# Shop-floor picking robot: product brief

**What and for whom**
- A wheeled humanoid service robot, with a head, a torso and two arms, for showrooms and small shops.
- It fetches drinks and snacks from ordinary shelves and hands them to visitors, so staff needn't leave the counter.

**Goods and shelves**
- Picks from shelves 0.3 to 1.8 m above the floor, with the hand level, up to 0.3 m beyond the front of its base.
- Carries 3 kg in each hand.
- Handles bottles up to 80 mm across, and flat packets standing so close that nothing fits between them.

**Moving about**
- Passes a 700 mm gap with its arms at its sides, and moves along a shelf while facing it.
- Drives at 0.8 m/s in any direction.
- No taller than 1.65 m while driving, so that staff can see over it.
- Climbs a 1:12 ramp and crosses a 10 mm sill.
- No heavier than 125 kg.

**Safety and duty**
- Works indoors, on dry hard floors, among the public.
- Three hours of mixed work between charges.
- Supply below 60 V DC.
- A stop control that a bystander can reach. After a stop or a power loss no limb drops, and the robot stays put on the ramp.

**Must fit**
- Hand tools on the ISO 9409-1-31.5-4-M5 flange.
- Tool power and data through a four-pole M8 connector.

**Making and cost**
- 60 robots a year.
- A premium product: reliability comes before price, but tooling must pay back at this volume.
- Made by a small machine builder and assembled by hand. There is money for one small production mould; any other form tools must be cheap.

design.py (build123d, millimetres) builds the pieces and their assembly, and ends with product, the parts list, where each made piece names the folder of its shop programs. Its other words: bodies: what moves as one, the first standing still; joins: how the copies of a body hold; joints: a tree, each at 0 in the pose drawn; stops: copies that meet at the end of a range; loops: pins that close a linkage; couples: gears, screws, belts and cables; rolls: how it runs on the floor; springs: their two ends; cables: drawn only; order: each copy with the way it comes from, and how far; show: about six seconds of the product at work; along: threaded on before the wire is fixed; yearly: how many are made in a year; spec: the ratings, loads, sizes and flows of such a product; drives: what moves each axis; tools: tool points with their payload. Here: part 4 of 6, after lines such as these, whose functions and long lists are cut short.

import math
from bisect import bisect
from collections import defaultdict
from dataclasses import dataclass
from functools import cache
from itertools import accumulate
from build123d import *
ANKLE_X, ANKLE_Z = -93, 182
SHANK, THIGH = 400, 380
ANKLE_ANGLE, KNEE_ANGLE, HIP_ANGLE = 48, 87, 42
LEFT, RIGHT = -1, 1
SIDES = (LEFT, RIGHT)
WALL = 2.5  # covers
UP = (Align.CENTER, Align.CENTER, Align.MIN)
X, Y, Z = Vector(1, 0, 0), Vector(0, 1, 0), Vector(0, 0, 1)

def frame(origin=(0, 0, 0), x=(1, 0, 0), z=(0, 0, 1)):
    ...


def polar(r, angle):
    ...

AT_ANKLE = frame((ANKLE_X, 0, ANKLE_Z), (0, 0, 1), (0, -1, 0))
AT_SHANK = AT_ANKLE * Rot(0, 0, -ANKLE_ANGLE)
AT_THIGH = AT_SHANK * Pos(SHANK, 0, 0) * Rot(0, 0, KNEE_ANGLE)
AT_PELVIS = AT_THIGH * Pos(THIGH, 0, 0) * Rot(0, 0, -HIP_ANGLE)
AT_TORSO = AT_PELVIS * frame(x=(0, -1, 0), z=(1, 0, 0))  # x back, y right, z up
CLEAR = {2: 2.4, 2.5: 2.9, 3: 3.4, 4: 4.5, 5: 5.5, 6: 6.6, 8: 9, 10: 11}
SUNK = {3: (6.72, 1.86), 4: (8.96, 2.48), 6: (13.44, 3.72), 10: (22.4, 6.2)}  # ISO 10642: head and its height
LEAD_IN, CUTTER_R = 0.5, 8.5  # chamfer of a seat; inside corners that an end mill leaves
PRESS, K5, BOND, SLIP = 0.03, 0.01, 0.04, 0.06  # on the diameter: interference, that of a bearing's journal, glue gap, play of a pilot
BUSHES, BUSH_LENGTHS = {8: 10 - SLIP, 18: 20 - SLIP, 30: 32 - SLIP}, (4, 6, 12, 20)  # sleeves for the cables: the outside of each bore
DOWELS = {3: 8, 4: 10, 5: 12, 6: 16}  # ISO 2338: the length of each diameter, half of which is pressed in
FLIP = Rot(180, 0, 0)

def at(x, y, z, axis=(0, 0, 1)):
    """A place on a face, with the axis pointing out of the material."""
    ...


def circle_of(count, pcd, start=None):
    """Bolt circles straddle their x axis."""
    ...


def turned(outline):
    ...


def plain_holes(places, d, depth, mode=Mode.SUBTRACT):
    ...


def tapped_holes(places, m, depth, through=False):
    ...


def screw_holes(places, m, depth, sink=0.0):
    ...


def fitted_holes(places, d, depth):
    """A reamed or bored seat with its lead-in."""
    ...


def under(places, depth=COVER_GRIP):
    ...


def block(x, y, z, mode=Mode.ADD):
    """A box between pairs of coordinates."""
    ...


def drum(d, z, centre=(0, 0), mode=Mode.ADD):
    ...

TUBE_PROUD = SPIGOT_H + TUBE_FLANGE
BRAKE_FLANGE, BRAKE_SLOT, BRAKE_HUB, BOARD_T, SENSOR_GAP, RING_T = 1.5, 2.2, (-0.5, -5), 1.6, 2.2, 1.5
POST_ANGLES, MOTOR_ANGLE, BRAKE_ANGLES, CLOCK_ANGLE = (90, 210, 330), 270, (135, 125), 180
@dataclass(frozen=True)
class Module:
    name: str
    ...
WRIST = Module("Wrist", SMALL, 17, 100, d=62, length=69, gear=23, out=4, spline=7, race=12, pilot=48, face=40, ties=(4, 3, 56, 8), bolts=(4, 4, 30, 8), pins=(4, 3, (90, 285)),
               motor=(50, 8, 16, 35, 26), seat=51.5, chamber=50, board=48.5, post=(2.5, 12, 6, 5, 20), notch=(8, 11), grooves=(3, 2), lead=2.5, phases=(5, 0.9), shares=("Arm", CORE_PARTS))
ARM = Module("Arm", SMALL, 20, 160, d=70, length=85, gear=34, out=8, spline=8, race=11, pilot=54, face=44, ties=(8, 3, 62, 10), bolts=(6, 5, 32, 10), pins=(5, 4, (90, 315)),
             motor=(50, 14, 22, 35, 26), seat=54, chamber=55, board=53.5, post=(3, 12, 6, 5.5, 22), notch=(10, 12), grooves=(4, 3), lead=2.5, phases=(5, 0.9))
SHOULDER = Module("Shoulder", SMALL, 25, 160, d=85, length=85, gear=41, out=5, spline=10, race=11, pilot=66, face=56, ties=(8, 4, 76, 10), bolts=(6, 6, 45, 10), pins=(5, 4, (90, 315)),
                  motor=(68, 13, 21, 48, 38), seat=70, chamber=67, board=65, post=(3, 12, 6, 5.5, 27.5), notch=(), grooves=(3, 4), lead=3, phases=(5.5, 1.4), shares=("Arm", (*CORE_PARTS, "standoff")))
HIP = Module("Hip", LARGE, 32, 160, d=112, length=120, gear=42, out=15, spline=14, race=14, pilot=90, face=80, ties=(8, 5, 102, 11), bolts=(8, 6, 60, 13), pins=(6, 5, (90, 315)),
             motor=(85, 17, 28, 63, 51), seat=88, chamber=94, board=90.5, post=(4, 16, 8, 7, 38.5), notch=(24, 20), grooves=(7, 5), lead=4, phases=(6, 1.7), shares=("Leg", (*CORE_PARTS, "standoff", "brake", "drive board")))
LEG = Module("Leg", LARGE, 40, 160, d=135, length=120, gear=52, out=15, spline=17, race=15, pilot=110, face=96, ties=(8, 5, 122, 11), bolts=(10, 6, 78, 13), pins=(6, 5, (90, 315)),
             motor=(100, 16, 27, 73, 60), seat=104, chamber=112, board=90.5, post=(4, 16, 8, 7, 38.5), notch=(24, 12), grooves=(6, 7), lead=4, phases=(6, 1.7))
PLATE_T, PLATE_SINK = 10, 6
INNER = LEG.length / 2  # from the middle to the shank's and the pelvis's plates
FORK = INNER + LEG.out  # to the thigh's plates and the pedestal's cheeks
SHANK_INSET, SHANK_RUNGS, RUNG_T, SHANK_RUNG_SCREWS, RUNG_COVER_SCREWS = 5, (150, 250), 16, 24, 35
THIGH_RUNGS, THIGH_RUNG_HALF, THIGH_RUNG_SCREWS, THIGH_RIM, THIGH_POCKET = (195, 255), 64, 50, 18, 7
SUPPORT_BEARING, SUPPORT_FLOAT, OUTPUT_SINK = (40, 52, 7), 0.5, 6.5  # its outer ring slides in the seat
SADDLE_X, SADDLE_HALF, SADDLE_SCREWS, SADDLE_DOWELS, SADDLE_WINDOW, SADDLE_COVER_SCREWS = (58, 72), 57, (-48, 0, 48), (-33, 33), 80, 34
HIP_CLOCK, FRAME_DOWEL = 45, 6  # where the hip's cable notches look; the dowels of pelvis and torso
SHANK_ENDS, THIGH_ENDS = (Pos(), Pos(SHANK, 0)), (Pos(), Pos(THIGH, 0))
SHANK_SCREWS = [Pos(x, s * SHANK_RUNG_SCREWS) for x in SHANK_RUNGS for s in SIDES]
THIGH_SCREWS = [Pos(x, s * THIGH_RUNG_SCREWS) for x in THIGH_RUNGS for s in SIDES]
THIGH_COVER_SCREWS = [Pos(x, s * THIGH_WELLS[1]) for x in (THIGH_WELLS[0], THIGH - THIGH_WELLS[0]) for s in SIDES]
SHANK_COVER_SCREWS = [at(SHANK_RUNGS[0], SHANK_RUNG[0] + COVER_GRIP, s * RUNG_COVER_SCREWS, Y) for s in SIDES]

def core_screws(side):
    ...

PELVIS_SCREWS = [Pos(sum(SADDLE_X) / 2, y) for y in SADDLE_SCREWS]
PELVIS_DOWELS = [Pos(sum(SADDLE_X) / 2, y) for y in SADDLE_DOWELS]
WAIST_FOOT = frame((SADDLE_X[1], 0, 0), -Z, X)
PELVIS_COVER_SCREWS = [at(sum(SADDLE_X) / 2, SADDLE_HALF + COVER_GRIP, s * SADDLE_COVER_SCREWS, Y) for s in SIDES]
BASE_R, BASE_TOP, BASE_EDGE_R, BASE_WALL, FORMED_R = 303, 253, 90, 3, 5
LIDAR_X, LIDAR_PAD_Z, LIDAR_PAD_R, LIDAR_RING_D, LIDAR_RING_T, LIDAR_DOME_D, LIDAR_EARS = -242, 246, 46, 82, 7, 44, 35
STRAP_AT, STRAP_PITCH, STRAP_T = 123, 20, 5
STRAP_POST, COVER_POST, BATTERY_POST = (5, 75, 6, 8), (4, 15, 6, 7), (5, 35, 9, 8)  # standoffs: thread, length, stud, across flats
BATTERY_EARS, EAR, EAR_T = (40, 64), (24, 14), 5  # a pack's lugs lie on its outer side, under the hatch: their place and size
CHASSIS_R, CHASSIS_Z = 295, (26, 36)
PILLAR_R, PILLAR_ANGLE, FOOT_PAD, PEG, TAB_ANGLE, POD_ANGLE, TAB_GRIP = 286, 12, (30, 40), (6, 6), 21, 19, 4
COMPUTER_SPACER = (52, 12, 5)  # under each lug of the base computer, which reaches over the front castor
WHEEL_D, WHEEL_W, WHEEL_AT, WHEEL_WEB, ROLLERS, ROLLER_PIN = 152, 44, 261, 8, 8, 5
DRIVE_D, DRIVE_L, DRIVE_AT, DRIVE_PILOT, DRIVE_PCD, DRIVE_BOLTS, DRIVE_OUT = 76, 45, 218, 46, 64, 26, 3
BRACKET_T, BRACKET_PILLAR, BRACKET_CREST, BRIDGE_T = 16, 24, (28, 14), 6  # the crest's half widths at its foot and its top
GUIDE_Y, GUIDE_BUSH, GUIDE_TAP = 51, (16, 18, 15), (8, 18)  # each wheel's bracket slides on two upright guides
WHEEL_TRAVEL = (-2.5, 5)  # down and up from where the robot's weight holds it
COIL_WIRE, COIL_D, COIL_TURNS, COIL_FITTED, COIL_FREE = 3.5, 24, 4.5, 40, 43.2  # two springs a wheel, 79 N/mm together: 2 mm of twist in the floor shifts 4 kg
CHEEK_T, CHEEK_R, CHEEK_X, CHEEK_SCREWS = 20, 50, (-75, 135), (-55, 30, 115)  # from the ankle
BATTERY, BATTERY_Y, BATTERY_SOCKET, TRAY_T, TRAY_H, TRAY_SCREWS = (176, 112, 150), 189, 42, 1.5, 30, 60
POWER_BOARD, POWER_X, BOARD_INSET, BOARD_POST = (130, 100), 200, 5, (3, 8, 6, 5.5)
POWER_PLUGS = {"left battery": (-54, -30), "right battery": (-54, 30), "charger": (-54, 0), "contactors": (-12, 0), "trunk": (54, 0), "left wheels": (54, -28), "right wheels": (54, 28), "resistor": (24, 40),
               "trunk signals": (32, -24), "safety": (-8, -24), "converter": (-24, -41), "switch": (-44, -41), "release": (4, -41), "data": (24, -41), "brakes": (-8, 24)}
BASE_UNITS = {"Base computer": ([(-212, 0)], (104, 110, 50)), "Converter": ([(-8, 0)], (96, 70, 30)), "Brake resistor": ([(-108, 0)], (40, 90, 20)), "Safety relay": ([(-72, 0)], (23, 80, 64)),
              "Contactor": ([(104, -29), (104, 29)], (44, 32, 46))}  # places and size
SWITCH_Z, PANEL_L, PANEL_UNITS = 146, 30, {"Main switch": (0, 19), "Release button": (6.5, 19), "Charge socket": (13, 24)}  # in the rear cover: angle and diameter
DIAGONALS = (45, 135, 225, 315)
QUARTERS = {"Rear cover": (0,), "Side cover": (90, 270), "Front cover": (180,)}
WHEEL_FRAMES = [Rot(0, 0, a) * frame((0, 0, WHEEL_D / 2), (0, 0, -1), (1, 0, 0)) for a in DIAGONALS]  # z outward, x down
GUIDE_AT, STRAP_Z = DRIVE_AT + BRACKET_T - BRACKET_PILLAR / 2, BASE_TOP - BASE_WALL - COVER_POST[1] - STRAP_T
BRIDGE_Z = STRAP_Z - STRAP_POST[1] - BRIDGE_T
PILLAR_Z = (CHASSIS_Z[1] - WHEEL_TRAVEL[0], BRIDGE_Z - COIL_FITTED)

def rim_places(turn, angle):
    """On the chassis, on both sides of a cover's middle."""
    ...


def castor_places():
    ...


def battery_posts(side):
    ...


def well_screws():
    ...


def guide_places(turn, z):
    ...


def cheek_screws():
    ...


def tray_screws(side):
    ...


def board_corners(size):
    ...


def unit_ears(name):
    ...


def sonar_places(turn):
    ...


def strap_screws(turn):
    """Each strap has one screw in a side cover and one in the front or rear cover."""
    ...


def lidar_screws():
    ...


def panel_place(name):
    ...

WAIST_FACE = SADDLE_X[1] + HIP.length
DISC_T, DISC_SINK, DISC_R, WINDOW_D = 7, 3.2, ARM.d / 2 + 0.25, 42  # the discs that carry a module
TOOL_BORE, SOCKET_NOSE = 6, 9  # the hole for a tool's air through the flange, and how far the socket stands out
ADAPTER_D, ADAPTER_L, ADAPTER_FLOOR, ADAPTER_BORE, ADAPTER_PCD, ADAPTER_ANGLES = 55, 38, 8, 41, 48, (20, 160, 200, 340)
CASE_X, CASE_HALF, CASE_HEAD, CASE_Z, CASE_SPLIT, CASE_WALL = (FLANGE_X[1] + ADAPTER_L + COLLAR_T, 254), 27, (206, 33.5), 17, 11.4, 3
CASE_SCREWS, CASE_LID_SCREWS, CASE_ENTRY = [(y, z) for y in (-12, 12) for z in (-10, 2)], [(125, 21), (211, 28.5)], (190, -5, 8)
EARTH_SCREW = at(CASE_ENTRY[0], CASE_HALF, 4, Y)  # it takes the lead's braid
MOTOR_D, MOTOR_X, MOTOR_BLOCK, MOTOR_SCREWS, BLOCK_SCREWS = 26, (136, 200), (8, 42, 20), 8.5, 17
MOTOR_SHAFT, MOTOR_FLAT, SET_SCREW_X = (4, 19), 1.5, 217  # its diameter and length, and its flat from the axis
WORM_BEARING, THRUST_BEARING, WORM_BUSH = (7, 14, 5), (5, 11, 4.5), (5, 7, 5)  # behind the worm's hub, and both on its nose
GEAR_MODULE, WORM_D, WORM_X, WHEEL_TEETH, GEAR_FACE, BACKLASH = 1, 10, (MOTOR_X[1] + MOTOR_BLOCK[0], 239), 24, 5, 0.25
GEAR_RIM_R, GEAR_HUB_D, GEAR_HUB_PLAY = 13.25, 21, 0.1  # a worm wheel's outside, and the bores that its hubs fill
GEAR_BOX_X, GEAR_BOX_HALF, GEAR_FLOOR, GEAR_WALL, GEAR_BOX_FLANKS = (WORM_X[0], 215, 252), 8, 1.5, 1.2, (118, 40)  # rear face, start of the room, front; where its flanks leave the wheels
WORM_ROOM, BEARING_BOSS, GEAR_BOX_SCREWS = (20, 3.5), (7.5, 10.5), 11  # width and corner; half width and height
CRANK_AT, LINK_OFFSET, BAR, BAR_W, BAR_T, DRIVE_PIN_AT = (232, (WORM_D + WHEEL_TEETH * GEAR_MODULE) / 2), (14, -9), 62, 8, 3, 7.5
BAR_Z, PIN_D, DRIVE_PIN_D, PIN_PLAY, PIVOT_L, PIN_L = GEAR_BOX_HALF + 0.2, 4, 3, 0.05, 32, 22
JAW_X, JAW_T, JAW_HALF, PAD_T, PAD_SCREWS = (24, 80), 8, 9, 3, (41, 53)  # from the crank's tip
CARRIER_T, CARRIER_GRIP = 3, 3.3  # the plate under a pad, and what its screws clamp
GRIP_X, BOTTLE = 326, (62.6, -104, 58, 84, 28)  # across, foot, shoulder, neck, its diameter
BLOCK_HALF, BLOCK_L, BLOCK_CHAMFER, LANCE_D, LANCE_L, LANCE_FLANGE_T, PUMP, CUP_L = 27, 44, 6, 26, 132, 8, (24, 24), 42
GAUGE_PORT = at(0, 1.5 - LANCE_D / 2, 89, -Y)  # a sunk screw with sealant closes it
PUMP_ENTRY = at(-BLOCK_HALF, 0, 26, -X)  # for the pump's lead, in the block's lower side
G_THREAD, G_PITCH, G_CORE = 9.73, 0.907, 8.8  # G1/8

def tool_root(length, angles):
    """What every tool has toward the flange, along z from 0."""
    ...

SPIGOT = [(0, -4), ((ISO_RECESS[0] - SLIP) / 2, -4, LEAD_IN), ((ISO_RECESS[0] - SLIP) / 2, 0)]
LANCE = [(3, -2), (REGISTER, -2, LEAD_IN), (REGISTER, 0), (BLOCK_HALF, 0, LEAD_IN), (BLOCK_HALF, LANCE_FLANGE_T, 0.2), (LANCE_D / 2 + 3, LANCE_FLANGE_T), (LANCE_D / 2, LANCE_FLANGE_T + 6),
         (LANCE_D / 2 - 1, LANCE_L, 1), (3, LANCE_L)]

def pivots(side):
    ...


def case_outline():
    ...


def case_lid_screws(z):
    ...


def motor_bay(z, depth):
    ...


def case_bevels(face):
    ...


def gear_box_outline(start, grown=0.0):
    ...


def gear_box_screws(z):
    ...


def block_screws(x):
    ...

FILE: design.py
@cache
def make_gripper_case():
    with BuildPart() as case:
        extrude(Pos(0, 0, -CASE_Z) * case_outline(), CASE_Z + CASE_SPLIT)
        with BuildSketch(Plane.XY.offset(-CASE_SPLIT)):
            with Locations(((CASE_X[0] + 12 + GEAR_BOX_X[0] + 1) / 2, 0)):
                RectangleRounded(GEAR_BOX_X[0] - CASE_X[0] - 11, 2 * (CASE_HALF - CASE_WALL), 3.5)
            add(gear_box_outline(GEAR_BOX_X[0], 0.15))
            with Locations((CRANK_AT[0] + 4, 0)):
                Rectangle(CASE_X[1], 4 * CASE_HALF, align=(Align.MIN, Align.CENTER))
        extrude(amount=2 * CASE_Z, mode=Mode.SUBTRACT)
        motor_bay(CASE_WALL - CASE_Z, CASE_Z)
        case_bevels(Plane.XY.offset(-CASE_Z))
        fitted_holes([Pos(0, 0, -CASE_SPLIT) * p for s in SIDES for p in pivots(s)], PIN_D + PIN_PLAY, CASE_Z - CASE_SPLIT)
        tapped_holes(case_lid_screws(CASE_SPLIT), 3, 9)
        tapped_holes(gear_box_screws(-CASE_SPLIT), 3, CASE_Z - CASE_SPLIT, through=True)
        tapped_holes([at(CASE_X[0], y, z, -X) for y, z in CASE_SCREWS], 4, 9.5)
        plain_holes([at(CASE_ENTRY[0], CASE_HALF, CASE_ENTRY[1], Y)], CASE_ENTRY[2], CASE_WALL)
        tapped_holes([EARTH_SCREW], 3, CASE_WALL, through=True)
    return case.part


@cache
def make_gripper_lid():
    t = CASE_Z - CASE_SPLIT
    with BuildPart() as lid:
        extrude(Pos(0, 0, CASE_SPLIT) * case_outline(), t)
        motor_bay(CASE_SPLIT, t - CASE_WALL)
        case_bevels(Plane(FLIP).offset(-CASE_Z))
        fitted_holes([Pos(0, 0, CASE_SPLIT) * p * FLIP for s in SIDES for p in pivots(s)], PIN_D + PIN_PLAY, t)
        screw_holes(case_lid_screws(CASE_Z), 3, t, DISC_SINK)
    return lid.part


@cache
def make_gear_box():
    """It lies between the fingers' bars and is packed with grease. The worm's three bearings are bored in one line; they, the wheels' hubs and the cover shut its room."""
    (rear, room, front), half, floor, (boss, crown) = GEAR_BOX_X, GEAR_BOX_HALF, GEAR_FLOOR - GEAR_BOX_HALF, BEARING_BOSS
    with BuildPart() as box:
        extrude(Pos(0, 0, -CASE_SPLIT) * gear_box_outline(rear), CASE_SPLIT + half)
        for z in ((-CASE_Z, -half), (-floor, CASE_Z)):
            block((room, front), (-2 * CASE_HALF, 2 * CASE_HALF), z, Mode.SUBTRACT)
        block((rear, room), (-boss, boss), (half, crown))
        with BuildSketch(Plane.XY.offset(floor)):
            with Locations(*[pivots(s)[0] for s in SIDES]):
                Circle(GEAR_RIM_R + 0.5)
            with Locations((room, 0)):
                RectangleRounded(WORM_X[1] + 1 - room, *WORM_ROOM, align=(Align.MIN, Align.CENTER))
        extrude(amount=2 * half, mode=Mode.SUBTRACT)
        fitted_holes([Pos(0, 0, floor) * pivots(s)[0] for s in SIDES], GEAR_HUB_D, GEAR_FLOOR)
        plain_holes([Pos(0, 0, half) * pivots(s)[1] for s in SIDES], PIN_D + PIN_PLAY, 2 * half)
        fitted_holes([at(rear, 0, 0, -X)], WORM_BEARING[1] + 2 * K5, WORM_BEARING[2] + 0.3)
        plain_holes([at(rear, 0, 0, -X)], 2 * WORM_TIP + 0.5, room - rear)
        plain_holes([at(rear, 0, 0, -X)], THRUST_BEARING[1] + 0.1, WORM_X[1] + THRUST_BEARING[2] - rear)
        fitted_holes([at(front, 0, 0, X)], WORM_BUSH[1], front - room)
        screw_holes(gear_box_screws(half), 3, 2 * CASE_Z)
        tapped_holes(block_screws(rear), 3, 7)
    return box.part


@cache
def make_gear_cover():
    with BuildPart() as cover:
        extrude(gear_box_outline(GEAR_BOX_X[1] + 0.1, -0.1), GEAR_FLOOR)
        for k, d in enumerate((GEAR_HUB_D + 0.2, CLEAR[PIN_D])):
            plain_holes([Pos(0, 0, GEAR_FLOOR) * pivots(s)[k] for s in SIDES], d, GEAR_FLOOR)
    return cover.part


@cache
def make_grommet():
    """The wall lies under z = 0."""
    hole, bore, lip = CASE_ENTRY[2] / 2, 2.25, 1.5
    with BuildPart() as grommet:
        revolve(turned([(bore, lip, 0.5), (hole + lip, lip, 0.7), (hole + lip, 0), (hole, 0), (hole, -CASE_WALL), (hole + lip, -CASE_WALL), (hole + lip, -CASE_WALL - lip, 0.7), (bore, -CASE_WALL - lip, 0.5)]), Axis.Z)
    return grommet.part


@cache
def make_motor_block():
    t = MOTOR_BLOCK[0]
    with BuildPart() as mount:
        Box(*MOTOR_BLOCK, align=(Align.MIN, Align.CENTER, Align.CENTER))
        fitted_holes([at(0, 0, 0, -X)], 10, t)
        screw_holes([at(t, s * MOTOR_SCREWS, 0, X) for s in SIDES], 2.5, t, 3)
        screw_holes(block_screws(0), 3, t)
    return mount.part


@cache
def make_gripper_motor():
    """Along z, its front on z = 0."""
    with BuildPart() as motor:
        revolve(turned([(0, MOTOR_X[0] - MOTOR_X[1]), (MOTOR_D / 2, MOTOR_X[0] - MOTOR_X[1], 1), (MOTOR_D / 2, 0, LEAD_IN), (5 - SLIP / 2, 0), (5 - SLIP / 2, 2), (2.05, 2), (2.05, -6), (0, -6)]), Axis.Z)
        plain_holes([Pos(0, s * MOTOR_SCREWS) for s in SIDES], 2.5, 6)
    return motor.part


@cache
def make_gripper_motor_shaft():
    r, length = MOTOR_SHAFT[0] / 2 - K5, MOTOR_SHAFT[1]
    with BuildPart() as shaft:
        revolve(turned([(0, -6), (r, -6), (r, length, 0.3), (0, length)]), Axis.Z)
        block((MOTOR_FLAT, r), (-r, r), (length / 2, length), Mode.SUBTRACT)
    return shaft.part


WORM_LEAD, WORM_HUB, WORM_HUB_R, WORM_RELIEF = math.pi * GEAR_MODULE, 12, 4.5, 4
WORM_JOURNAL, WORM_NOSE = (WORM_BEARING[0] + K5 / 2) / 2, ((THRUST_BEARING[0] - 0.02) / 2, GEAR_BOX_X[2] - WORM_X[1])
WORM_ROOT, WORM_TIP, WORM_L = WORM_D / 2 - 1.25 * GEAR_MODULE, WORM_D / 2 + GEAR_MODULE, WORM_X[1] - WORM_X[0]
WORM_BLANK = [(MOTOR_SHAFT[0] / 2, 0, 0.3), (WORM_JOURNAL, 0, 0.3), (WORM_JOURNAL, WORM_BEARING[2]), (WORM_HUB_R, WORM_BEARING[2]), (WORM_HUB_R, WORM_HUB), (WORM_ROOT - 0.1, WORM_HUB),
              (WORM_ROOT - 0.1, WORM_HUB + WORM_RELIEF), (WORM_TIP, WORM_HUB + WORM_RELIEF), (WORM_TIP, WORM_L), (WORM_NOSE[0], WORM_L), (WORM_NOSE[0], WORM_L + WORM_NOSE[1], 0.3),
              (0, WORM_L + WORM_NOSE[1]), (0, WORM_HUB), (MOTOR_SHAFT[0] / 2, WORM_HUB)]
SET_SCREW = at(WORM_HUB_R, 0, SET_SCREW_X - WORM_X[0], X)
PRESSURE_ANGLE = 20


def worm_gap(r):
    """Half the width of the worm's groove at a radius."""
    return WORM_LEAD / 4 + (r - WORM_D / 2) * math.tan(math.radians(PRESSURE_ANGLE))


@cache
def make_worm():
    """Along z; at the wheels' line of centres its groove looks toward +x."""
    first = CRANK_AT[0] - WORM_X[0] - 3 * WORM_LEAD
    with BuildPart() as groove:
        with BuildSketch(Plane.XZ):
            Polygon(*[(r, first + s * worm_gap(r)) for r, s in ((WORM_ROOT, -1), (WORM_TIP + 0.3, -1), (WORM_TIP + 0.3, 1), (WORM_ROOT, 1))], align=None)
        sweep(path=Edge.make_helix(WORM_LEAD, WORM_LEAD, WORM_D / 2, (0, 0, first)), is_frenet=True)
    with BuildPart() as worm:
        revolve(turned(WORM_BLANK), Axis.Z)
        tapped_holes([SET_SCREW], 3, WORM_HUB_R, through=True)
        for k in range(6):
            add(Pos(0, 0, k * WORM_LEAD) * groove.part, mode=Mode.SUBTRACT, clean=False)
    return worm.part


@cache
def make_thrust_ring(turning):
    """The turning one has the cage with its balls."""
    (bore, d, high), washer = THRUST_BEARING, 1.3
    with BuildPart() as ring:
        if turning:
            revolve(turned([(bore / 2, 0), (d / 2 - 0.1, 0, 0.2), (d / 2 - 0.1, washer), (d / 2 - 0.7, washer), (d / 2 - 0.7, high - washer), (bore / 2 + 0.7, high - washer), (bore / 2 + 0.7, washer), (bore / 2, washer)]), Axis.Z)
        else:
            revolve(turned([(bore / 2 + 0.1, high - washer), (d / 2, high - washer), (d / 2, high, 0.2), (bore / 2 + 0.1, high)]), Axis.Z)
    return ring.part


WHEEL_HELIX = math.degrees(math.atan(GEAR_MODULE / WORM_D))
WHEEL_PHASE = 90 / WHEEL_TEETH  # a quarter of a tooth, so that one wheel suits both sides of the worm
THROAT_R = WORM_D / 2 - GEAR_MODULE
GEAR_SIDE = [(0, BAR_Z - 0.1), ((GEAR_HUB_D - GEAR_HUB_PLAY) / 2, BAR_Z - 0.1, 0.3), ((GEAR_HUB_D - GEAR_HUB_PLAY) / 2, GEAR_FACE / 2), (GEAR_RIM_R, GEAR_FACE / 2)]
GEAR_BLANK = [*[(p[0], -p[1], *p[2:]) for p in GEAR_SIDE], *GEAR_SIDE[::-1]]


def tooth_gap(z):
    """A gap's section at a height. Away from the middle the worm falls back, and the flanks follow it."""
    pitch = WHEEL_TEETH * GEAR_MODULE / 2
    base, tip, root = pitch * math.cos(math.radians(PRESSURE_ANGLE)), GEAR_RIM_R + 0.05, pitch - 1.25 * GEAR_MODULE
    wrap = z * z / (WORM_D + GEAR_MODULE) * math.tan(math.radians(PRESSURE_ANGLE))
    unrolled = lambda r: math.tan(a := math.acos(min(base / r, 1))) - a
    half = lambda r: math.degrees((WORM_LEAD / 4 + BACKLASH / 2 - wrap) / pitch + unrolled(r) - unrolled(pitch))
    with BuildSketch(mode=Mode.PRIVATE) as gap:
        with BuildLine():
            for s in SIDES:
                Line(polar(root, s * half(base)), polar(base, s * half(base)))
                ThreePointArc([polar(r, s * half(r)) for r in (base, pitch, tip)])
                Line(polar(tip, s * half(tip)), (tip + 1, 0))
            Line(polar(root, -half(base)), polar(root, half(base)))
        make_face()
    return Pos(0, 0, z) * Rot(0, 0, math.degrees(z * math.tan(math.radians(WHEEL_HELIX)) / pitch)) * gap.sketch

@cache
def make_worm_wheel():
    """Bronze, throated. The flanks are drawn as the worm has bedded them in, 0.1 hollower than hobbed; it then bears with about 550 MPa at the rated grip."""
    with BuildPart() as gap:
        loft([tooth_gap(k * GEAR_FACE / 2) for k in (-1, 0, 1)])
    with BuildPart() as wheel:
        revolve(turned(GEAR_BLANK), Axis.Z)
        Torus(CRANK_AT[1], THROAT_R, mode=Mode.SUBTRACT)
        with PolarLocations(0, WHEEL_TEETH):
            add(gap.part, mode=Mode.SUBTRACT)
        plain_holes([Pos(0, 0, BAR_Z)], PIN_D, 2 * BAR_Z)
        plain_holes([Pos(*polar(DRIVE_PIN_AT, -WHEEL_PHASE), BAR_Z)], DRIVE_PIN_D, 2 * BAR_Z)
    return wheel.part


BAR_HOLES = [(0, PIN_D), (DRIVE_PIN_AT, DRIVE_PIN_D), (BAR, PIN_D)]


@cache
def make_finger_bar():
    with BuildPart() as bar:
        with BuildSketch(), Locations((BAR / 2, 0)):
            SlotCenterToCenter(BAR, BAR_W)
        extrude(amount=BAR_T)
        for x, d in BAR_HOLES:
            plain_holes([Pos(x, 0, BAR_T)], d - PRESS / 2, BAR_T)
    return bar.part


def pad_screws():
    return [at(x, PAD_T + CARRIER_T + CARRIER_GRIP - CRANK_AT[1], 0, Y) for x in PAD_SCREWS]


@cache
def make_finger():
    """Its origin is the crank's tip; the jaw looks toward -y."""
    face, (x, y), r = PAD_T - CRANK_AT[1], LINK_OFFSET, BAR_W / 2 + 0.5
    with BuildPart() as finger:
        with BuildSketch():
            Circle(r)
            Polygon(polar(r, 225), (x - 4, face), (JAW_X[0], face), (JAW_X[0], face + JAW_T + 3), polar(r, 72), align=None)
        extrude(amount=GEAR_BOX_HALF, both=True)
        with BuildSketch():
            Polygon((JAW_X[0], face + CARRIER_T), (JAW_X[1], face + CARRIER_T), (JAW_X[1], face + JAW_T - 2), (JAW_X[1] - 10, face + JAW_T), (JAW_X[0], face + JAW_T + 3), align=None)
        extrude(amount=JAW_HALF, both=True)
        plain_holes([Pos(0, 0, JAW_HALF), Pos(x, y, JAW_HALF)], PIN_D + PIN_PLAY, 2 * JAW_HALF)
        screw_holes(under(pad_screws(), -JAW_T), 3, JAW_T + CARRIER_GRIP, JAW_T)
    return finger.part


PAD, PAD_X = (JAW_X[1] - JAW_X[0] - 3, 2 * JAW_HALF), sum(JAW_X) / 2 + 1


@cache
def make_pad_carrier():
    with BuildPart() as carrier:
        with BuildSketch():
            RectangleRounded(*PAD, 2)
        extrude(amount=CARRIER_T)
        tapped_holes([Pos(x - PAD_X, 0, CARRIER_T) for x in PAD_SCREWS], 3, CARRIER_T, through=True)
    return carrier.part


@cache
def make_finger_pad():
    with BuildPart() as pad:
        with BuildSketch():
            RectangleRounded(*PAD, 2)
        extrude(amount=PAD_T)
    return pad.part


@cache
def make_dowel(d, length):
    with BuildPart() as pin:
        revolve(turned([(0, 0), (d / 2, 0, 0.1 * d), (d / 2, length, 0.1 * d), (0, length)]), Axis.Z)
    return pin.part


@cache
def make_bottle():
    d, foot, shoulder, neck, neck_d = BOTTLE
    with BuildPart() as bottle:
        revolve(turned([(0, foot), (d / 2, foot, 5), (d / 2, shoulder), (d / 2 - 6, shoulder + 14), (neck_d / 2, neck), (neck_d / 2, neck + 10), (0, neck + 10)]), Axis.Z)
    return bottle.part


@cache
def make_bottle_cap():
    with BuildPart() as cap:
        drum(BOTTLE[4] + 3, (BOTTLE[3] + 10, BOTTLE[3] + 28))
        chamfer(cap.edges().sort_by(Axis.Z)[-1], 1.5)
    return cap.part


@cache
def make_pump_block():
    with BuildPart() as case:
        with BuildSketch() as outline:
            Rectangle(2 * BLOCK_HALF, 2 * BLOCK_HALF)
            chamfer(outline.vertices(), BLOCK_CHAMFER)
        extrude(amount=BLOCK_L)
        revolve(turned([*SPIGOT, (0, 0)]), Axis.Z)
        tool_root(BLOCK_L, DIAGONALS)
        drum(TOOL_BORE, (-BLOCK_L, BLOCK_L), mode=Mode.SUBTRACT)  # the pump's air goes out here
        plain_holes([PUMP_ENTRY], BUSHES[8] + SLIP, 10)
    return case.part


@cache
def make_suction_lance():
    with BuildPart() as lance:
        revolve(turned(LANCE), Axis.Z)
        plain_holes([Pos(0, 0, LANCE_L)], G_THREAD, 10)
        plain_holes([Pos(0, 0, LANCE_L)], G_CORE, 14)
        screw_holes([Pos(*polar(ADAPTER_PCD / 2, a), LANCE_FLANGE_T) for a in DIAGONALS], 3, LANCE_FLANGE_T)
        with Locations(GAUGE_PORT * Pos(0, 0, -SUNK[4][1])):
            Cone(2, 2 + 2 * SUNK[4][1], 2 * SUNK[4][1], align=UP, mode=Mode.SUBTRACT)
        tapped_holes([GAUGE_PORT], 4, LANCE_D / 2 - 1.5, through=True)
    return lance.part


@cache
def make_vacuum_pump():
    d, length = PUMP
    with BuildPart() as pump:
        revolve(turned([(0, -length), (d / 2, -length, 1), (d / 2, 0), (3 - BOND, 0), (3 - BOND, 10, 0.5), (1.5, 10), (1.5, -4), (0, -4)]), Axis.Z)
    return pump.part


@cache
def make_suction_cup():
    with BuildPart() as cup:
        revolve(turned([(2.5, -8), (G_THREAD / 2, -8), (G_THREAD / 2, 0), (9, 0), (9, 20), (14, 23), (14, 26), (10, 29), (16, 32), (16, 34), (12, 37), (20, CUP_L - 1), (20, CUP_L), (18, CUP_L), (7, 37), (2.5, 24)]), Axis.Z)
    return cup.part


# ---------------------------------------------------------------- how it goes together

PLACES, BODIES, JOINS, JOINTS, STOPS, SPRINGS, LOOPS, COUPLES, DRIVES, CABLES = defaultdict(list), defaultdict(list, base=[]), [], [], [], [], [], [], [], []
BENCHES = [[]]  # the order of assembly; a group is built on a bench of its own


def way(place, direction=Z):
    return [round(v, 6) for v in (place * Pos(direction)).position - place.position]


def spot(place, point=(0, 0, 0)):
    return [round(v, 4) for v in (place * Pos(point)).position]


def copy(name, place, link):
    PLACES[name].append(place)
    BODIES[link].append(f"{name}-{len(PLACES[name])}")
    return BODIES[link][-1]


def step(copies, place=None, direction=Z, travel=60):
    BENCHES[-1].append({"put": list(copies), **({"from": way(place, direction), "travel": travel} if place else {})})


def fit(name, place, link, direction=Z, travel=60):
    """One copy, which comes from a direction of its own frame; None: it is laid down first."""
    step([new := copy(name, place, link)], direction and place, direction, travel)
    return new


def hook_in(name, place, link, *moves):
    """One copy whose way out is several straight moves."""
    BENCHES[-1].append({"put": [new := copy(name, place, link)], "path": [way(place, move) for move in moves]})
    return new


def fasten(name, places, link, sink=0.0, well=2):
    """Screws; those that go in the same way make one step."""
    ways = defaultdict(list)
    for place in under(places, sink):
        ways[tuple(round(v, 3) for v in way(place))].append((copy(name, place, link), place))
    for screws in ways.values():
        step([new for new, _ in screws], screws[0][1], Z, float(name.rpartition("x")[2]) + sink + well)


def on(place, places):
    return [place * p for p in places]


def start_group():
    BENCHES.append([])


def end_group(name, place=None, direction=Z, travel=60):
    """Takes what is on the bench to the bench before."""
    steps = BENCHES.pop()
    BENCHES[-1].append({"group": name, "steps": steps})
    step(["@" + name], place, direction, travel)


def hinge(name, parent, child, place, limits=None, axis=Z):
    JOINTS.append({"name": name, "type": "hinge", "on": parent, "moves": child, "at": spot(place), "axis": way(place, axis), **({"range": list(limits)} if limits else {})})


def drive(joint, by, rated, peak, speed, brake=False):
    DRIVES.append({"joint": joint, "by": by, "rated": rated, "peak": peak, "speed": speed, "brake": brake})


def via(link, place, *points):
    """Points of a cable on one link: each is a place and a direction in that frame."""
    return [[link, spot(place, p), way(place, Vector(t).normalized())] for p, t in points]


def back(run):
    return [[link, p, [-v for v in t]] for link, p, t in run[::-1]]


def cable(d, *runs):
    CABLES.append({"d": d, "finish": "black rubber", "through": [point for run in runs for point in run]})


def fit_bush(bore, free, place, link, piece):
    """The longest one that goes into the free length of a hole."""
    length = max(size for size in BUSH_LENGTHS if size < free)
    JOINS.append([fit(f"Cable bush {bore}x{length}", place, link, Z, length + 2), piece, "glue"])


def fit_bearing(name, place, fixed, moving, direction, travel=130):
    rings = [copy(f"{name} outer ring", place, fixed), copy(f"{name} inner ring", place, moving)]
    step(rings, place, direction, travel)
    return rings


def fit_dowels(d, places, link, piece, length=None):
    """Each place is the mouth of the hole that the dowel is pressed into."""
    length = length or DOWELS[d]
    pins = [copy(f"Dowel {d}x{length}", place, link) for place in under(places, DOWELS[d] / 2)]
    step(pins, places[0], Z, length + 12)
    JOINS.extend([pin, piece, "press"] for pin in pins)


# N m at the joint, all day and at the peak. All day: the motor's torque through a gear that passes 60 % (64 % at the wrist), and no more than the gear's own rating.
RATINGS = {WRIST: (16, 37), ARM: (40, 92), SHOULDER: (82, 176), HIP: (175, 372), LEG: (250, 560)}
TIES = {WRIST: "Screw M3x30", ARM: "Screw M3x40", SHOULDER: "Screw M4x50", HIP: "Screw M5x50"}


@dataclass
class Mounted:
    """A module in its place; case and output are the frames of its two sides."""
    m: Module
    case: Location
    output: Location
    fixed: str
    moving: str

    @property
    def behind(self):
        """Where the plugs lie behind the board."""
        return self.m.board_top - BOARD_T - min(self.m.lead + 0.5, 5)

    def plug(self, end):
        return via(self.fixed, self.case, ((end * (self.m.board / 2 - 3), 0, self.behind), -end * X))

    def socket(self):
        """To the plug through a window behind the module."""
        return via(self.fixed, self.case, *[((self.m.core.tube[2] / 2 + 9, 0, z), Z) for z in (-self.m.length - 8, self.m.board_top - BOARD_T)])

    def notch(self, end):
        """From outside to the plug."""
        return via(self.fixed, self.case, ((end * (self.m.d / 2 - 1), 0, self.behind), -end * X)) + self.plug(end)

    def through(self, end):
        """From the other plug through the tube to the output."""
        m, r = self.m, self.m.core.tube[2] / 2
        return (via(self.fixed, self.case, ((-end * (r + 4), 0, self.behind), end * X), ((0, 0, m.board_top + r), Z))
                + via(self.moving, self.output, ((0, 0, m.out), Z)))


def build_module(m, joint, case, output, fixed, moving, speed, housing=None, tied=True, pinned="rear", geared=None):
    """Builds a module on a bench of its own. pinned: the face of its case that gets dowels. geared: the hinge of its output, where a belt leads on to the joint."""
    n, spinning, far, wall = m.piece, f"{joint} rotor", m.length + 20, case * Pos(0, 0, m.wall_end)
    start_group()
    shell = fit(housing or n("housing"), case, fixed, None)
    fit(n("wave spring"), case * Pos(0, 0, m.rear_bearing - m.core.spring[3]), fixed, Z, far)
    stator = fit(n("stator"), case, fixed, Z, far)
    start_group()  # the rotor is built outside the stator, where a ram reaches each ring and the wave generator
    shaft = fit(n("rotor shaft"), case, spinning, None)
    rotor = fit(n("rotor"), case, spinning, Z, far)
    rear = fit_bearing(n("rotor bearing"), case * Pos(0, 0, m.rear_bearing), fixed, spinning, -Z, far)
    start_group()  # the front bearing goes into the shield by its outer ring, and onto the shaft by its inner ring
    shield = fit(n("shield"), case, fixed, None)
    front = fit_bearing(n("rotor bearing"), case * Pos(0, 0, -m.gear - m.core.bearing[2]), fixed, spinning, -Z, 20)
    end_group(f"{joint} shield", case, Z, far)
    wave = fit(n("wave generator"), case, spinning, Z, far)
    end_group(f"{joint} rotor", case, Z, far)
    hub = fit(n("brake hub"), wall, spinning, -Z, far)  # the shaft's bare front end stands on an anvil and the housing hangs free, so the balls take none of the force
    seal = fit(n("inner seal"), case * Pos(0, 0, m.spline - m.gear), spinning, Z, far)  # now its rear end stands on the anvil
    gear = [copy(n("circular spline"), case, fixed), copy(n("output bearing outer ring"), case, fixed), copy(n("output seal"), case, fixed),
            copy(n("output bearing inner ring"), output, moving), copy(n("flexspline"), output, moving)]
    step(gear, case, Z, far)
    if tied:
        fasten(TIES[m], on(case, m.tie_places()), fixed)
    tube = fit(n("cable tube"), output, moving, Z, far)
    fit_dowels(m.pins[0], [output * Pos(0, 0, m.out) * m.output_pin()], moving, gear[3])
    step([copy(n("brake"), wall, fixed), copy(n("brake disc"), wall, spinning)], case, -Z, far)
    step([copy(n("standoff"), wall * Pos(0, 0, -BRAKE_FLANGE) * p * FLIP, fixed) for p in m.post_places()], case, -Z, far)
    rings = [fit(n("motor encoder ring"), case * Pos(0, 0, m.ring_end), spinning, -Z, far), fit(n("output encoder ring"), output * Pos(0, 0, m.ring_end), moving, -Z, far)]
    board = case * Pos(0, 0, m.board_top) * Rot(0, 180, 0)
    card = fit(n("drive board"), board, fixed, Z, far)
    bush = fit(n("tube bush"), case * Pos(0, 0, m.board_top - BOARD_T), fixed, -Z, far)
    fasten(f"Screw M{m.post[0]}x{m.post[2]}", on(board * Pos(0, 0, BOARD_T), m.post_places()), fixed)
    if pinned == "rear":
        fit_dowels(m.pins[1], [case * p * FLIP for p in m.rear_pins()], fixed, shell)
    if pinned == "front":
        fit_dowels(m.pins[1], [case * m.front_pin()], fixed, gear[1])
    JOINS.extend([[rear[1], shaft, "press"], [front[1], shaft, "press"], [wave, shaft, "press"], [seal, wave, "press"], [hub, shaft, "press"],
                  [front[0], shield, "press"], [stator, shell, "glue"], [rotor, shaft, "glue"], [rings[0], shaft, "glue"], [tube, gear[3], "glue"], [rings[1], tube, "glue"], [bush, card, "glue"]])
    hinge(spinning, fixed, spinning, case * Pos(0, 0, m.stack_top))
    turns = next(j for j in JOINTS if j["name"] == (geared or joint))
    sense = round(Vector(turns["axis"]).dot(Vector(way(case)))) * (1 if turns["on"] == fixed else -1)
    COUPLES.append({"follows": spinning, "drive": turns["name"], "ratio": -sense * m.ratio, "between": [wave, gear[4]], "unit": True})
    drive(joint, [stator, rotor], *RATINGS[m], speed, brake=True)
    lead = m.lead_place().position
    cable(m.lead, via(fixed, case, ((lead.X, lead.Y, m.wall_top + 1), -Z), ((lead.X, lead.Y, m.board_top), -Z)))
    for coil in (polar(m.post[4], a) for a in BRAKE_ANGLES):
        cable(1, via(fixed, case, ((*coil, m.shaft_end + 0.5), -Z), ((*coil, m.board_top), -Z)))
    return Mounted(m, case, output, fixed, moving)


def rear_screws(unit, name, grip):
    """The screws that hold a module by its rear."""
    fasten(name, on(unit.case * Pos(0, 0, -unit.m.length - grip) * FLIP, unit.m.tie_places()), unit.fixed)


def output_bush(unit, piece, t):
    """In the piece, t thick, that a module's output drives."""
    fit_bush(unit.m.core.spigot - 2, t - TUBE_PROUD, unit.output * Pos(0, 0, unit.m.out + t), unit.moving, piece)


def out_sideways(place, move):
    """The last step's pieces go in through a channel's open side."""
    last = BENCHES[-1].pop()
    BENCHES[-1].append({"put": last["put"], "path": [[v * (last["travel"] + 8) for v in last["from"]], way(place, move)]})


def output_screws(unit, name, grip, well=2):
    fasten(name, on(unit.output * Pos(0, 0, unit.m.out + grip), unit.m.bolt_places()), unit.moving, well=well)


def fit_actuator(name, joint, case, output, fixed, moving, ratings, brake=False):
    """A bought actuator comes onto its bracket from behind."""
    step(unit := [copy(f"{name} case", case, fixed), copy(f"{name} output", output, moving)], case, -Z, 20)
    drive(joint, unit, *ratings, brake)


# ---------------------------------------------------------------- assembly: base and leg

HERE, DECK, SIDE_NAME = Pos(), Pos(0, 0, CHASSIS_Z[1]), {LEFT: "left", RIGHT: "right"}
COVER_SCREW, TAPPER, BASE_TAPPER, LONG_TAPPER = "Button screw M3x8", "Tapping screw 2.9x9.5", "Tapping screw 4.2x22", "Tapping screw 2.9x13"
TRUNK_D, ARM_LEAD_D, HAND_LEAD_D, SIGNAL_D = 7, 4, 3, 2.5
LEFT_FACE, RIGHT_FACE = Pos(0, 0, INNER), Pos(0, 0, -INNER) * FLIP
PLATE_GRIP = PLATE_T - PLATE_SINK


def fit_board(name, size, place, link):
    step([copy("Board standoff", p, link) for p in on(place, board_corners(size))], place, Z, 20)
    fit(name, place * Pos(0, 0, BOARD_POST[1]), link, Z, 20)
    fasten("Screw M3x6", on(place * Pos(0, 0, BOARD_POST[1] + BOARD_T), board_corners(size)), link)


def board_plug(link, place, where):
    return via(link, place * Pos(*where, BOARD_POST[1] + BOARD_T), ((0, 0, 0), Z), ((0, 0, 14), Z))


def power_plug(name):
    return board_plug("base", DECK * Pos(POWER_X, 0), POWER_PLUGS[name])


def fit_wheel(k, turn, place, chassis):
    """The guides' screws are tightened when the bracket has lined them up. The friction of its bushes damps the springs."""
    carrier, wheel, face, seats = f"wheel carrier {k}", f"wheel {k}", place * Pos(0, 0, DRIVE_AT), guide_places(turn, PILLAR_Z[1])
    JOINTS.append({"name": carrier, "type": "slide", "on": "base", "moves": carrier, "at": spot(place, (0, GUIDE_Y, GUIDE_AT)), "axis": way(HERE), "range": list(WHEEL_TRAVEL)})
    hinge(wheel, carrier, wheel, place * Pos(0, 0, WHEEL_AT))
    step([copy("Wheel guide", p, "base") for p in guide_places(turn, CHASSIS_Z[1])], HERE, Z, 20)
    fasten("Button screw M8x25", [p * FLIP for p in guide_places(turn, CHASSIS_Z[0])], "base")
    start_group()
    bracket = fit("Wheel bracket", face, carrier, None)
    JOINS.extend([fit("Guide bush", p, carrier, Z, 60), bracket, "press"] for p in under(seats + [p * FLIP for p in guide_places(turn, PILLAR_Z[0])], GUIDE_BUSH[2]))
    fit_actuator("Wheel drive", wheel, face, face, carrier, wheel, (10, 25, 750), brake=True)
    fasten("Screw M4x16", on(face * Pos(0, 0, BRACKET_T), circle_of(4, DRIVE_PCD)), carrier, 8)
    fit("Wheel hub", face * Pos(0, 0, DRIVE_OUT), wheel)
    step([copy(name, place * Pos(0, 0, WHEEL_AT), wheel) for name in ("Omni wheel", "Omni rollers")], place, Z, 20)
    fasten("Screw M4x50", on(place * Pos(0, 0, WHEEL_AT + WHEEL_WEB / 2), circle_of(4, DRIVE_BOLTS)), wheel)
    end_group(f"wheel unit {k}", HERE, Z, 150)
    step(springs := [copy("Wheel spring", p, "base") for p in seats], HERE, Z, 50)
    SPRINGS.extend({"copy": spring, "from": [carrier, spot(p)], "to": ["base", spot(p, (0, 0, COIL_FITTED))]} for spring, p in zip(springs, seats))
    bridge = fit("Spring bridge", Rot(0, 0, turn) * Pos(GUIDE_AT, 0, BRIDGE_Z), "base", Z, 20)
    fasten("Button screw M8x20", guide_places(turn, BRIDGE_Z + BRIDGE_T), "base")
    STOPS.extend({"joint": carrier, "at": end, "between": [bracket, piece]} for end, piece in zip(WHEEL_TRAVEL, (chassis, bridge)))


def fit_chassis():
    chassis = fit("Chassis", HERE, "base", None)
    for place in castor_places():
        step(castor := [copy(name, place, "base") for name in ("Castor", "Castor ball")], HERE, -Z, 20)
        JOINS.append([castor[0], chassis, "glue"])
    for name, (places, _) in BASE_UNITS.items():
        raised = COMPUTER_SPACER[2] if name == "Base computer" else 0
        for where in places:
            if raised:
                step([copy("Computer spacer", p, "base") for p in on(DECK * Pos(*where), unit_ears(name))], HERE, Z, 20)
            fit(name, DECK * Pos(*where, raised), "base")
            fasten("Button screw M4x12" if raised else "Button screw M4x10", on(DECK * Pos(*where, raised + 2), unit_ears(name)), "base")
    fit_board("Power board", POWER_BOARD, DECK * Pos(POWER_X, 0), "base")
    fit("Ankle well", HERE, "base", Z, 100)
    fasten(BASE_TAPPER, well_screws(), "base")
    for s in SIDES:
        fit("Battery tray", DECK * Pos(0, s * BATTERY_Y), "base")
        fasten("Button screw M4x10", under(tray_screws(s), -TRAY_T), "base")
        step([copy("Battery post", place, "base") for place in battery_posts(s)], HERE, Z, 20)
        fit("Battery", DECK * Rot(0, 0, 90 - s * 90) * Pos(0, BATTERY_Y, TRAY_T), "base")
        fasten("Screw M5x12", under(battery_posts(s), -BATTERY_POST[1] - EAR_T), "base")
    for k, (turn, place) in enumerate(zip(DIAGONALS, WHEEL_FRAMES), 1):
        fit_wheel(k, turn, place, chassis)
        post = Pos(*polar(GUIDE_AT, turn), BRIDGE_Z + BRIDGE_T)
        fit("Strap post", post, "base", Z, 20)
        fit("Cover strap", Rot(0, 0, turn - 45) * Pos(0, 0, STRAP_Z) if k % 2 else Rot(0, 0, turn + 45) * Pos(0, 0, STRAP_Z + STRAP_T) * FLIP, "base", Z if k % 2 else -Z, 20)
        fasten("Screw M5x10", [post * Pos(0, 0, STRAP_POST[1] + STRAP_T)], "base")
    step([copy("Cover post", p, "base") for turn in range(0, 360, 90) for p in under(strap_screws(turn), BASE_WALL + COVER_POST[1])], HERE, Z, 10)


def close_leg_link(name, place, units, screws):
    """The left plate, and each pivot's trunnion and bearing."""
    link = units[0].fixed
    fit(f"{name} drive plate", place * LEFT_FACE, link, Z, 20)
    fasten("Screw M5x16", on(place * LEFT_FACE * Pos(0, 0, PLATE_GRIP), screws), link)
    for unit in units:
        fasten(f"Screw M5x{unit.m.gear + 13}", on(unit.case * Pos(0, 0, PLATE_GRIP), unit.m.tie_places()), link)
        rear = unit.case * Pos(0, 0, -unit.m.length) * FLIP
        trunnion = fit("Leg trunnion", rear, link, Z, 20)
        _, inner = fit_bearing("Support bearing", rear * Pos(0, 0, FORK - INNER), unit.moving, link, Z, 20)
        JOINS.extend([[trunnion, f"{name} bearing plate-1", "press"], [inner, trunnion, "press"]])


def fit_rungs(name, place, stations, link, direction):
    for x in stations:
        fit(name, place * frame((x - RUNG_T / 2, 0, 0), Z, X), link, direction, 30)


def fit_shank():
    hinge("ankle", "base", "shank", AT_ANKLE, (-5 - ANKLE_ANGLE, 70 - ANKLE_ANGLE), -Z)  # 75 degrees, which end where the knee comes down on the base
    hinge("knee", "shank", "thigh", AT_THIGH, (-KNEE_ANGLE, 145 - KNEE_ANGLE))
    start_group()
    fit("Shank bearing plate", AT_SHANK * RIGHT_FACE, "shank", None)
    units = []
    for joint, end, output, link, speed in zip(("ankle", "knee"), SHANK_ENDS, (AT_ANKLE, AT_THIGH), ("base", "thigh"), (40, 60)):
        units.append(build_module(LEG, joint, AT_SHANK * end * LEFT_FACE, output * LEFT_FACE, "shank", link, speed, tied=False))
        end_group(f"{joint} module", AT_SHANK, Z, 20)
        rear_screws(units[-1], "Screw M5x12", PLATE_GRIP)
    fit_rungs("Shank rung", AT_SHANK, SHANK_RUNGS, "shank", X)
    fasten("Screw M5x16", on(AT_SHANK * RIGHT_FACE * Pos(0, 0, PLATE_GRIP), SHANK_SCREWS), "shank")
    close_leg_link("Shank", AT_SHANK, units, SHANK_SCREWS)
    for place in [AT_SHANK * end * turn for end in (HERE, Pos(SHANK, 0) * Rot(0, 180, 0)) for turn in (HERE, FLIP)]:
        fit("Shank cover", place, "shank", Y, 80)
        fasten(COVER_SCREW, on(place, SHANK_COVER_SCREWS), "shank")
    output_bush(units[0], fit("Drive cheek", AT_ANKLE * Pos(0, 0, FORK), "base", Z, 20), CHEEK_T)
    output_screws(units[0], "Screw M6x25", CHEEK_T - OUTPUT_SINK)
    fit("Bearing cheek", AT_ANKLE * Pos(0, 0, -FORK), "base", -Z, 20)
    end_group("shank", HERE, Z, 250)
    fasten("Sunk screw M10x30", cheek_screws(), "base")
    return units


def fit_pelvis():
    hinge("hip", "thigh", "pelvis", AT_PELVIS, (-HIP_ANGLE, 115 - HIP_ANGLE), -Z)
    hinge("waist", "pelvis", "torso", AT_TORSO * Pos(0, 0, WAIST_FACE), (-90, 90))
    start_group()
    fit("Pelvis bearing plate", AT_PELVIS * RIGHT_FACE, "pelvis", None)
    hip = build_module(HIP, "hip", AT_PELVIS * LEFT_FACE * Rot(0, 0, HIP_CLOCK), AT_THIGH * THIGH_ENDS[1] * LEFT_FACE, "pelvis", "thigh", 60, tied=False)
    end_group("hip module", AT_PELVIS, Z, 20)
    rear_screws(hip, "Screw M5x12", PLATE_GRIP)
    waist = build_module(HIP, "waist", AT_PELVIS * WAIST_FOOT * Pos(0, 0, HIP.length), AT_TORSO * Pos(0, 0, WAIST_FACE), "pelvis", "torso", 90)
    saddle = fit("Waist saddle", AT_PELVIS * frame((SADDLE_X[0], 0, 0), -Z, X), "pelvis", -Z, 20)
    rear_screws(waist, "Screw M5x16", SADDLE_X[1] - SADDLE_X[0] - PLATE_SINK)
    for face in (LEFT_FACE, RIGHT_FACE):
        fit_dowels(FRAME_DOWEL, on(AT_PELVIS * face, PELVIS_DOWELS), "pelvis", saddle)
    end_group("waist module", AT_PELVIS, Z, 20)
    fasten("Screw M5x16", on(AT_PELVIS * RIGHT_FACE * Pos(0, 0, PLATE_GRIP), PELVIS_SCREWS), "pelvis")
    close_leg_link("Pelvis", AT_PELVIS, [hip], PELVIS_SCREWS)
    for place in (AT_PELVIS, AT_PELVIS * FLIP):
        fit("Pelvis cover", place, "pelvis", Y, 80)
        fasten(COVER_SCREW, on(place, PELVIS_COVER_SCREWS), "pelvis")
    end_group("pelvis", AT_PELVIS, -Z, 20)
    return hip, waist


def fit_leg():
    ankle, knee = fit_shank()
    outsides = [AT_THIGH * turn * Pos(0, 0, FORK + PLATE_T) for turn in (HERE, FLIP)]
    plate = fit("Thigh drive plate", AT_THIGH * Pos(0, 0, FORK), "thigh", Z, 20)
    output_screws(knee, "Screw M6x16", PLATE_T - OUTPUT_SINK)
    fit_rungs("Thigh rung", AT_THIGH, THIGH_RUNGS, "thigh", -X)
    fasten("Screw M5x16", on(outsides[0], THIGH_SCREWS), "thigh", PLATE_SINK)
    hip, waist = fit_pelvis()
    output_screws(hip, "Screw M6x16", PLATE_T - OUTPUT_SINK)
    for unit in (knee, hip):
        output_bush(unit, plate, PLATE_T)
    for name, s in (("Thigh front cover", 1), ("Thigh rear cover", -1)):
        fit(name, AT_THIGH, "thigh", -Z, 160)
        fasten(COVER_SCREW, on(AT_THIGH, core_screws(s)), "thigh")
    fit("Thigh bearing plate", AT_THIGH * Pos(0, 0, -FORK), "thigh", -Z, 20)
    fasten("Screw M5x16", on(outsides[1], THIGH_SCREWS), "thigh", PLATE_SINK)
    for place in outsides:
        fit("Thigh cover", place, "thigh", Z, 30)
        fasten(COVER_SCREW, on(place * Pos(0, 0, WALL), THIGH_COVER_SCREWS), "thigh")
    outside, lane = FORK + CHEEK_T + 20, FORK + PLATE_T + 14
    cable(TRUNK_D, power_plug("trunk"), via("base", HERE, ((POWER_X, -30, 125), (-1, -0.6, 0)), ((60, -outside, 135), (-1, 0, 0.1)), ((ANKLE_X + 30, -outside - 3, ANKLE_Z - 16), (-1, 0, 0.6))),
          via("base", AT_ANKLE, ((0, 0, FORK + CHEEK_T - 4), -Z)), back(ankle.through(1)))
    cable(TRUNK_D, back(ankle.notch(1)), via("shank", AT_SHANK, *[((x, 0, -28), X) for x in SHANK_RUNGS]), knee.notch(-1))
    cable(TRUNK_D, knee.through(-1), via("thigh", AT_THIGH, ((0, 0, FORK + 2), Z), ((26, 0, lane), X), ((THIGH - 26, 0, lane), X), ((THIGH, 0, FORK + 2), -Z)), back(hip.through(1)))
    cable(TRUNK_D, back(hip.notch(1)), via("pelvis", AT_PELVIS, ((50, 40, -32), (0.3, -0.5, 1)), ((60, 22, -20), (1, -1.2, 0))), waist.socket()[1:])
    return waist


def fit_panel_unit(name, place, cover):
    JOINS.append([fit(name, place, "base", Z, 40), cover, "snap"])


def fit_base_covers():
    """All their screws go in from above."""
    for name, turns, angle in (("Wheel cover", DIAGONALS, POD_ANGLE), ("Skirt", range(0, 360, 90), TAB_ANGLE)):
        for turn in turns:
            fit(name, Rot(0, 0, turn), "base", X, 80)
            fasten("Button screw M4x12", under(rim_places(turn, angle), -TAB_GRIP), "base", well=80)
    for name in ("Side cover", "Front cover", "Rear cover"):
        for turn in QUARTERS[name]:
            start_group()
            cover = fit(name, Rot(0, 0, turn - 45), "base", None)
            JOINS.extend([fit("Cover foot", Rot(0, 0, turn + s * PILLAR_ANGLE), "base", -X, 20), cover, "glue"] for s in SIDES)
            for place in sonar_places(turn):
                fit_panel_unit("Sonar", place, cover)
            if name == "Front cover":
                fit("Lidar", Pos(LIDAR_X, 0, LIDAR_PAD_Z - BASE_WALL), "base", -Z, 50)
                fit("Lidar ring", Pos(LIDAR_X, 0, LIDAR_PAD_Z), "base")
                fasten(LONG_TAPPER, lidar_screws(), "base")
            if name == "Rear cover":
                for unit in PANEL_UNITS:
                    fit_panel_unit(unit, panel_place(unit), cover)
            end_group(f"cover at {turn}")
            BENCHES[-1][-1]["path"] = [way(Rot(0, 0, turn), move) for move in (62 * Z, 250 * X)]  # its pegs pass over the skirt
            fasten("Button screw M4x8", strap_screws(turn), "base")
            if name == "Side cover":
                JOINS.append([fit("Hatch", Rot(0, 0, turn - QUARTERS[name][0]), "base", Z, 30), cover, "snap"])
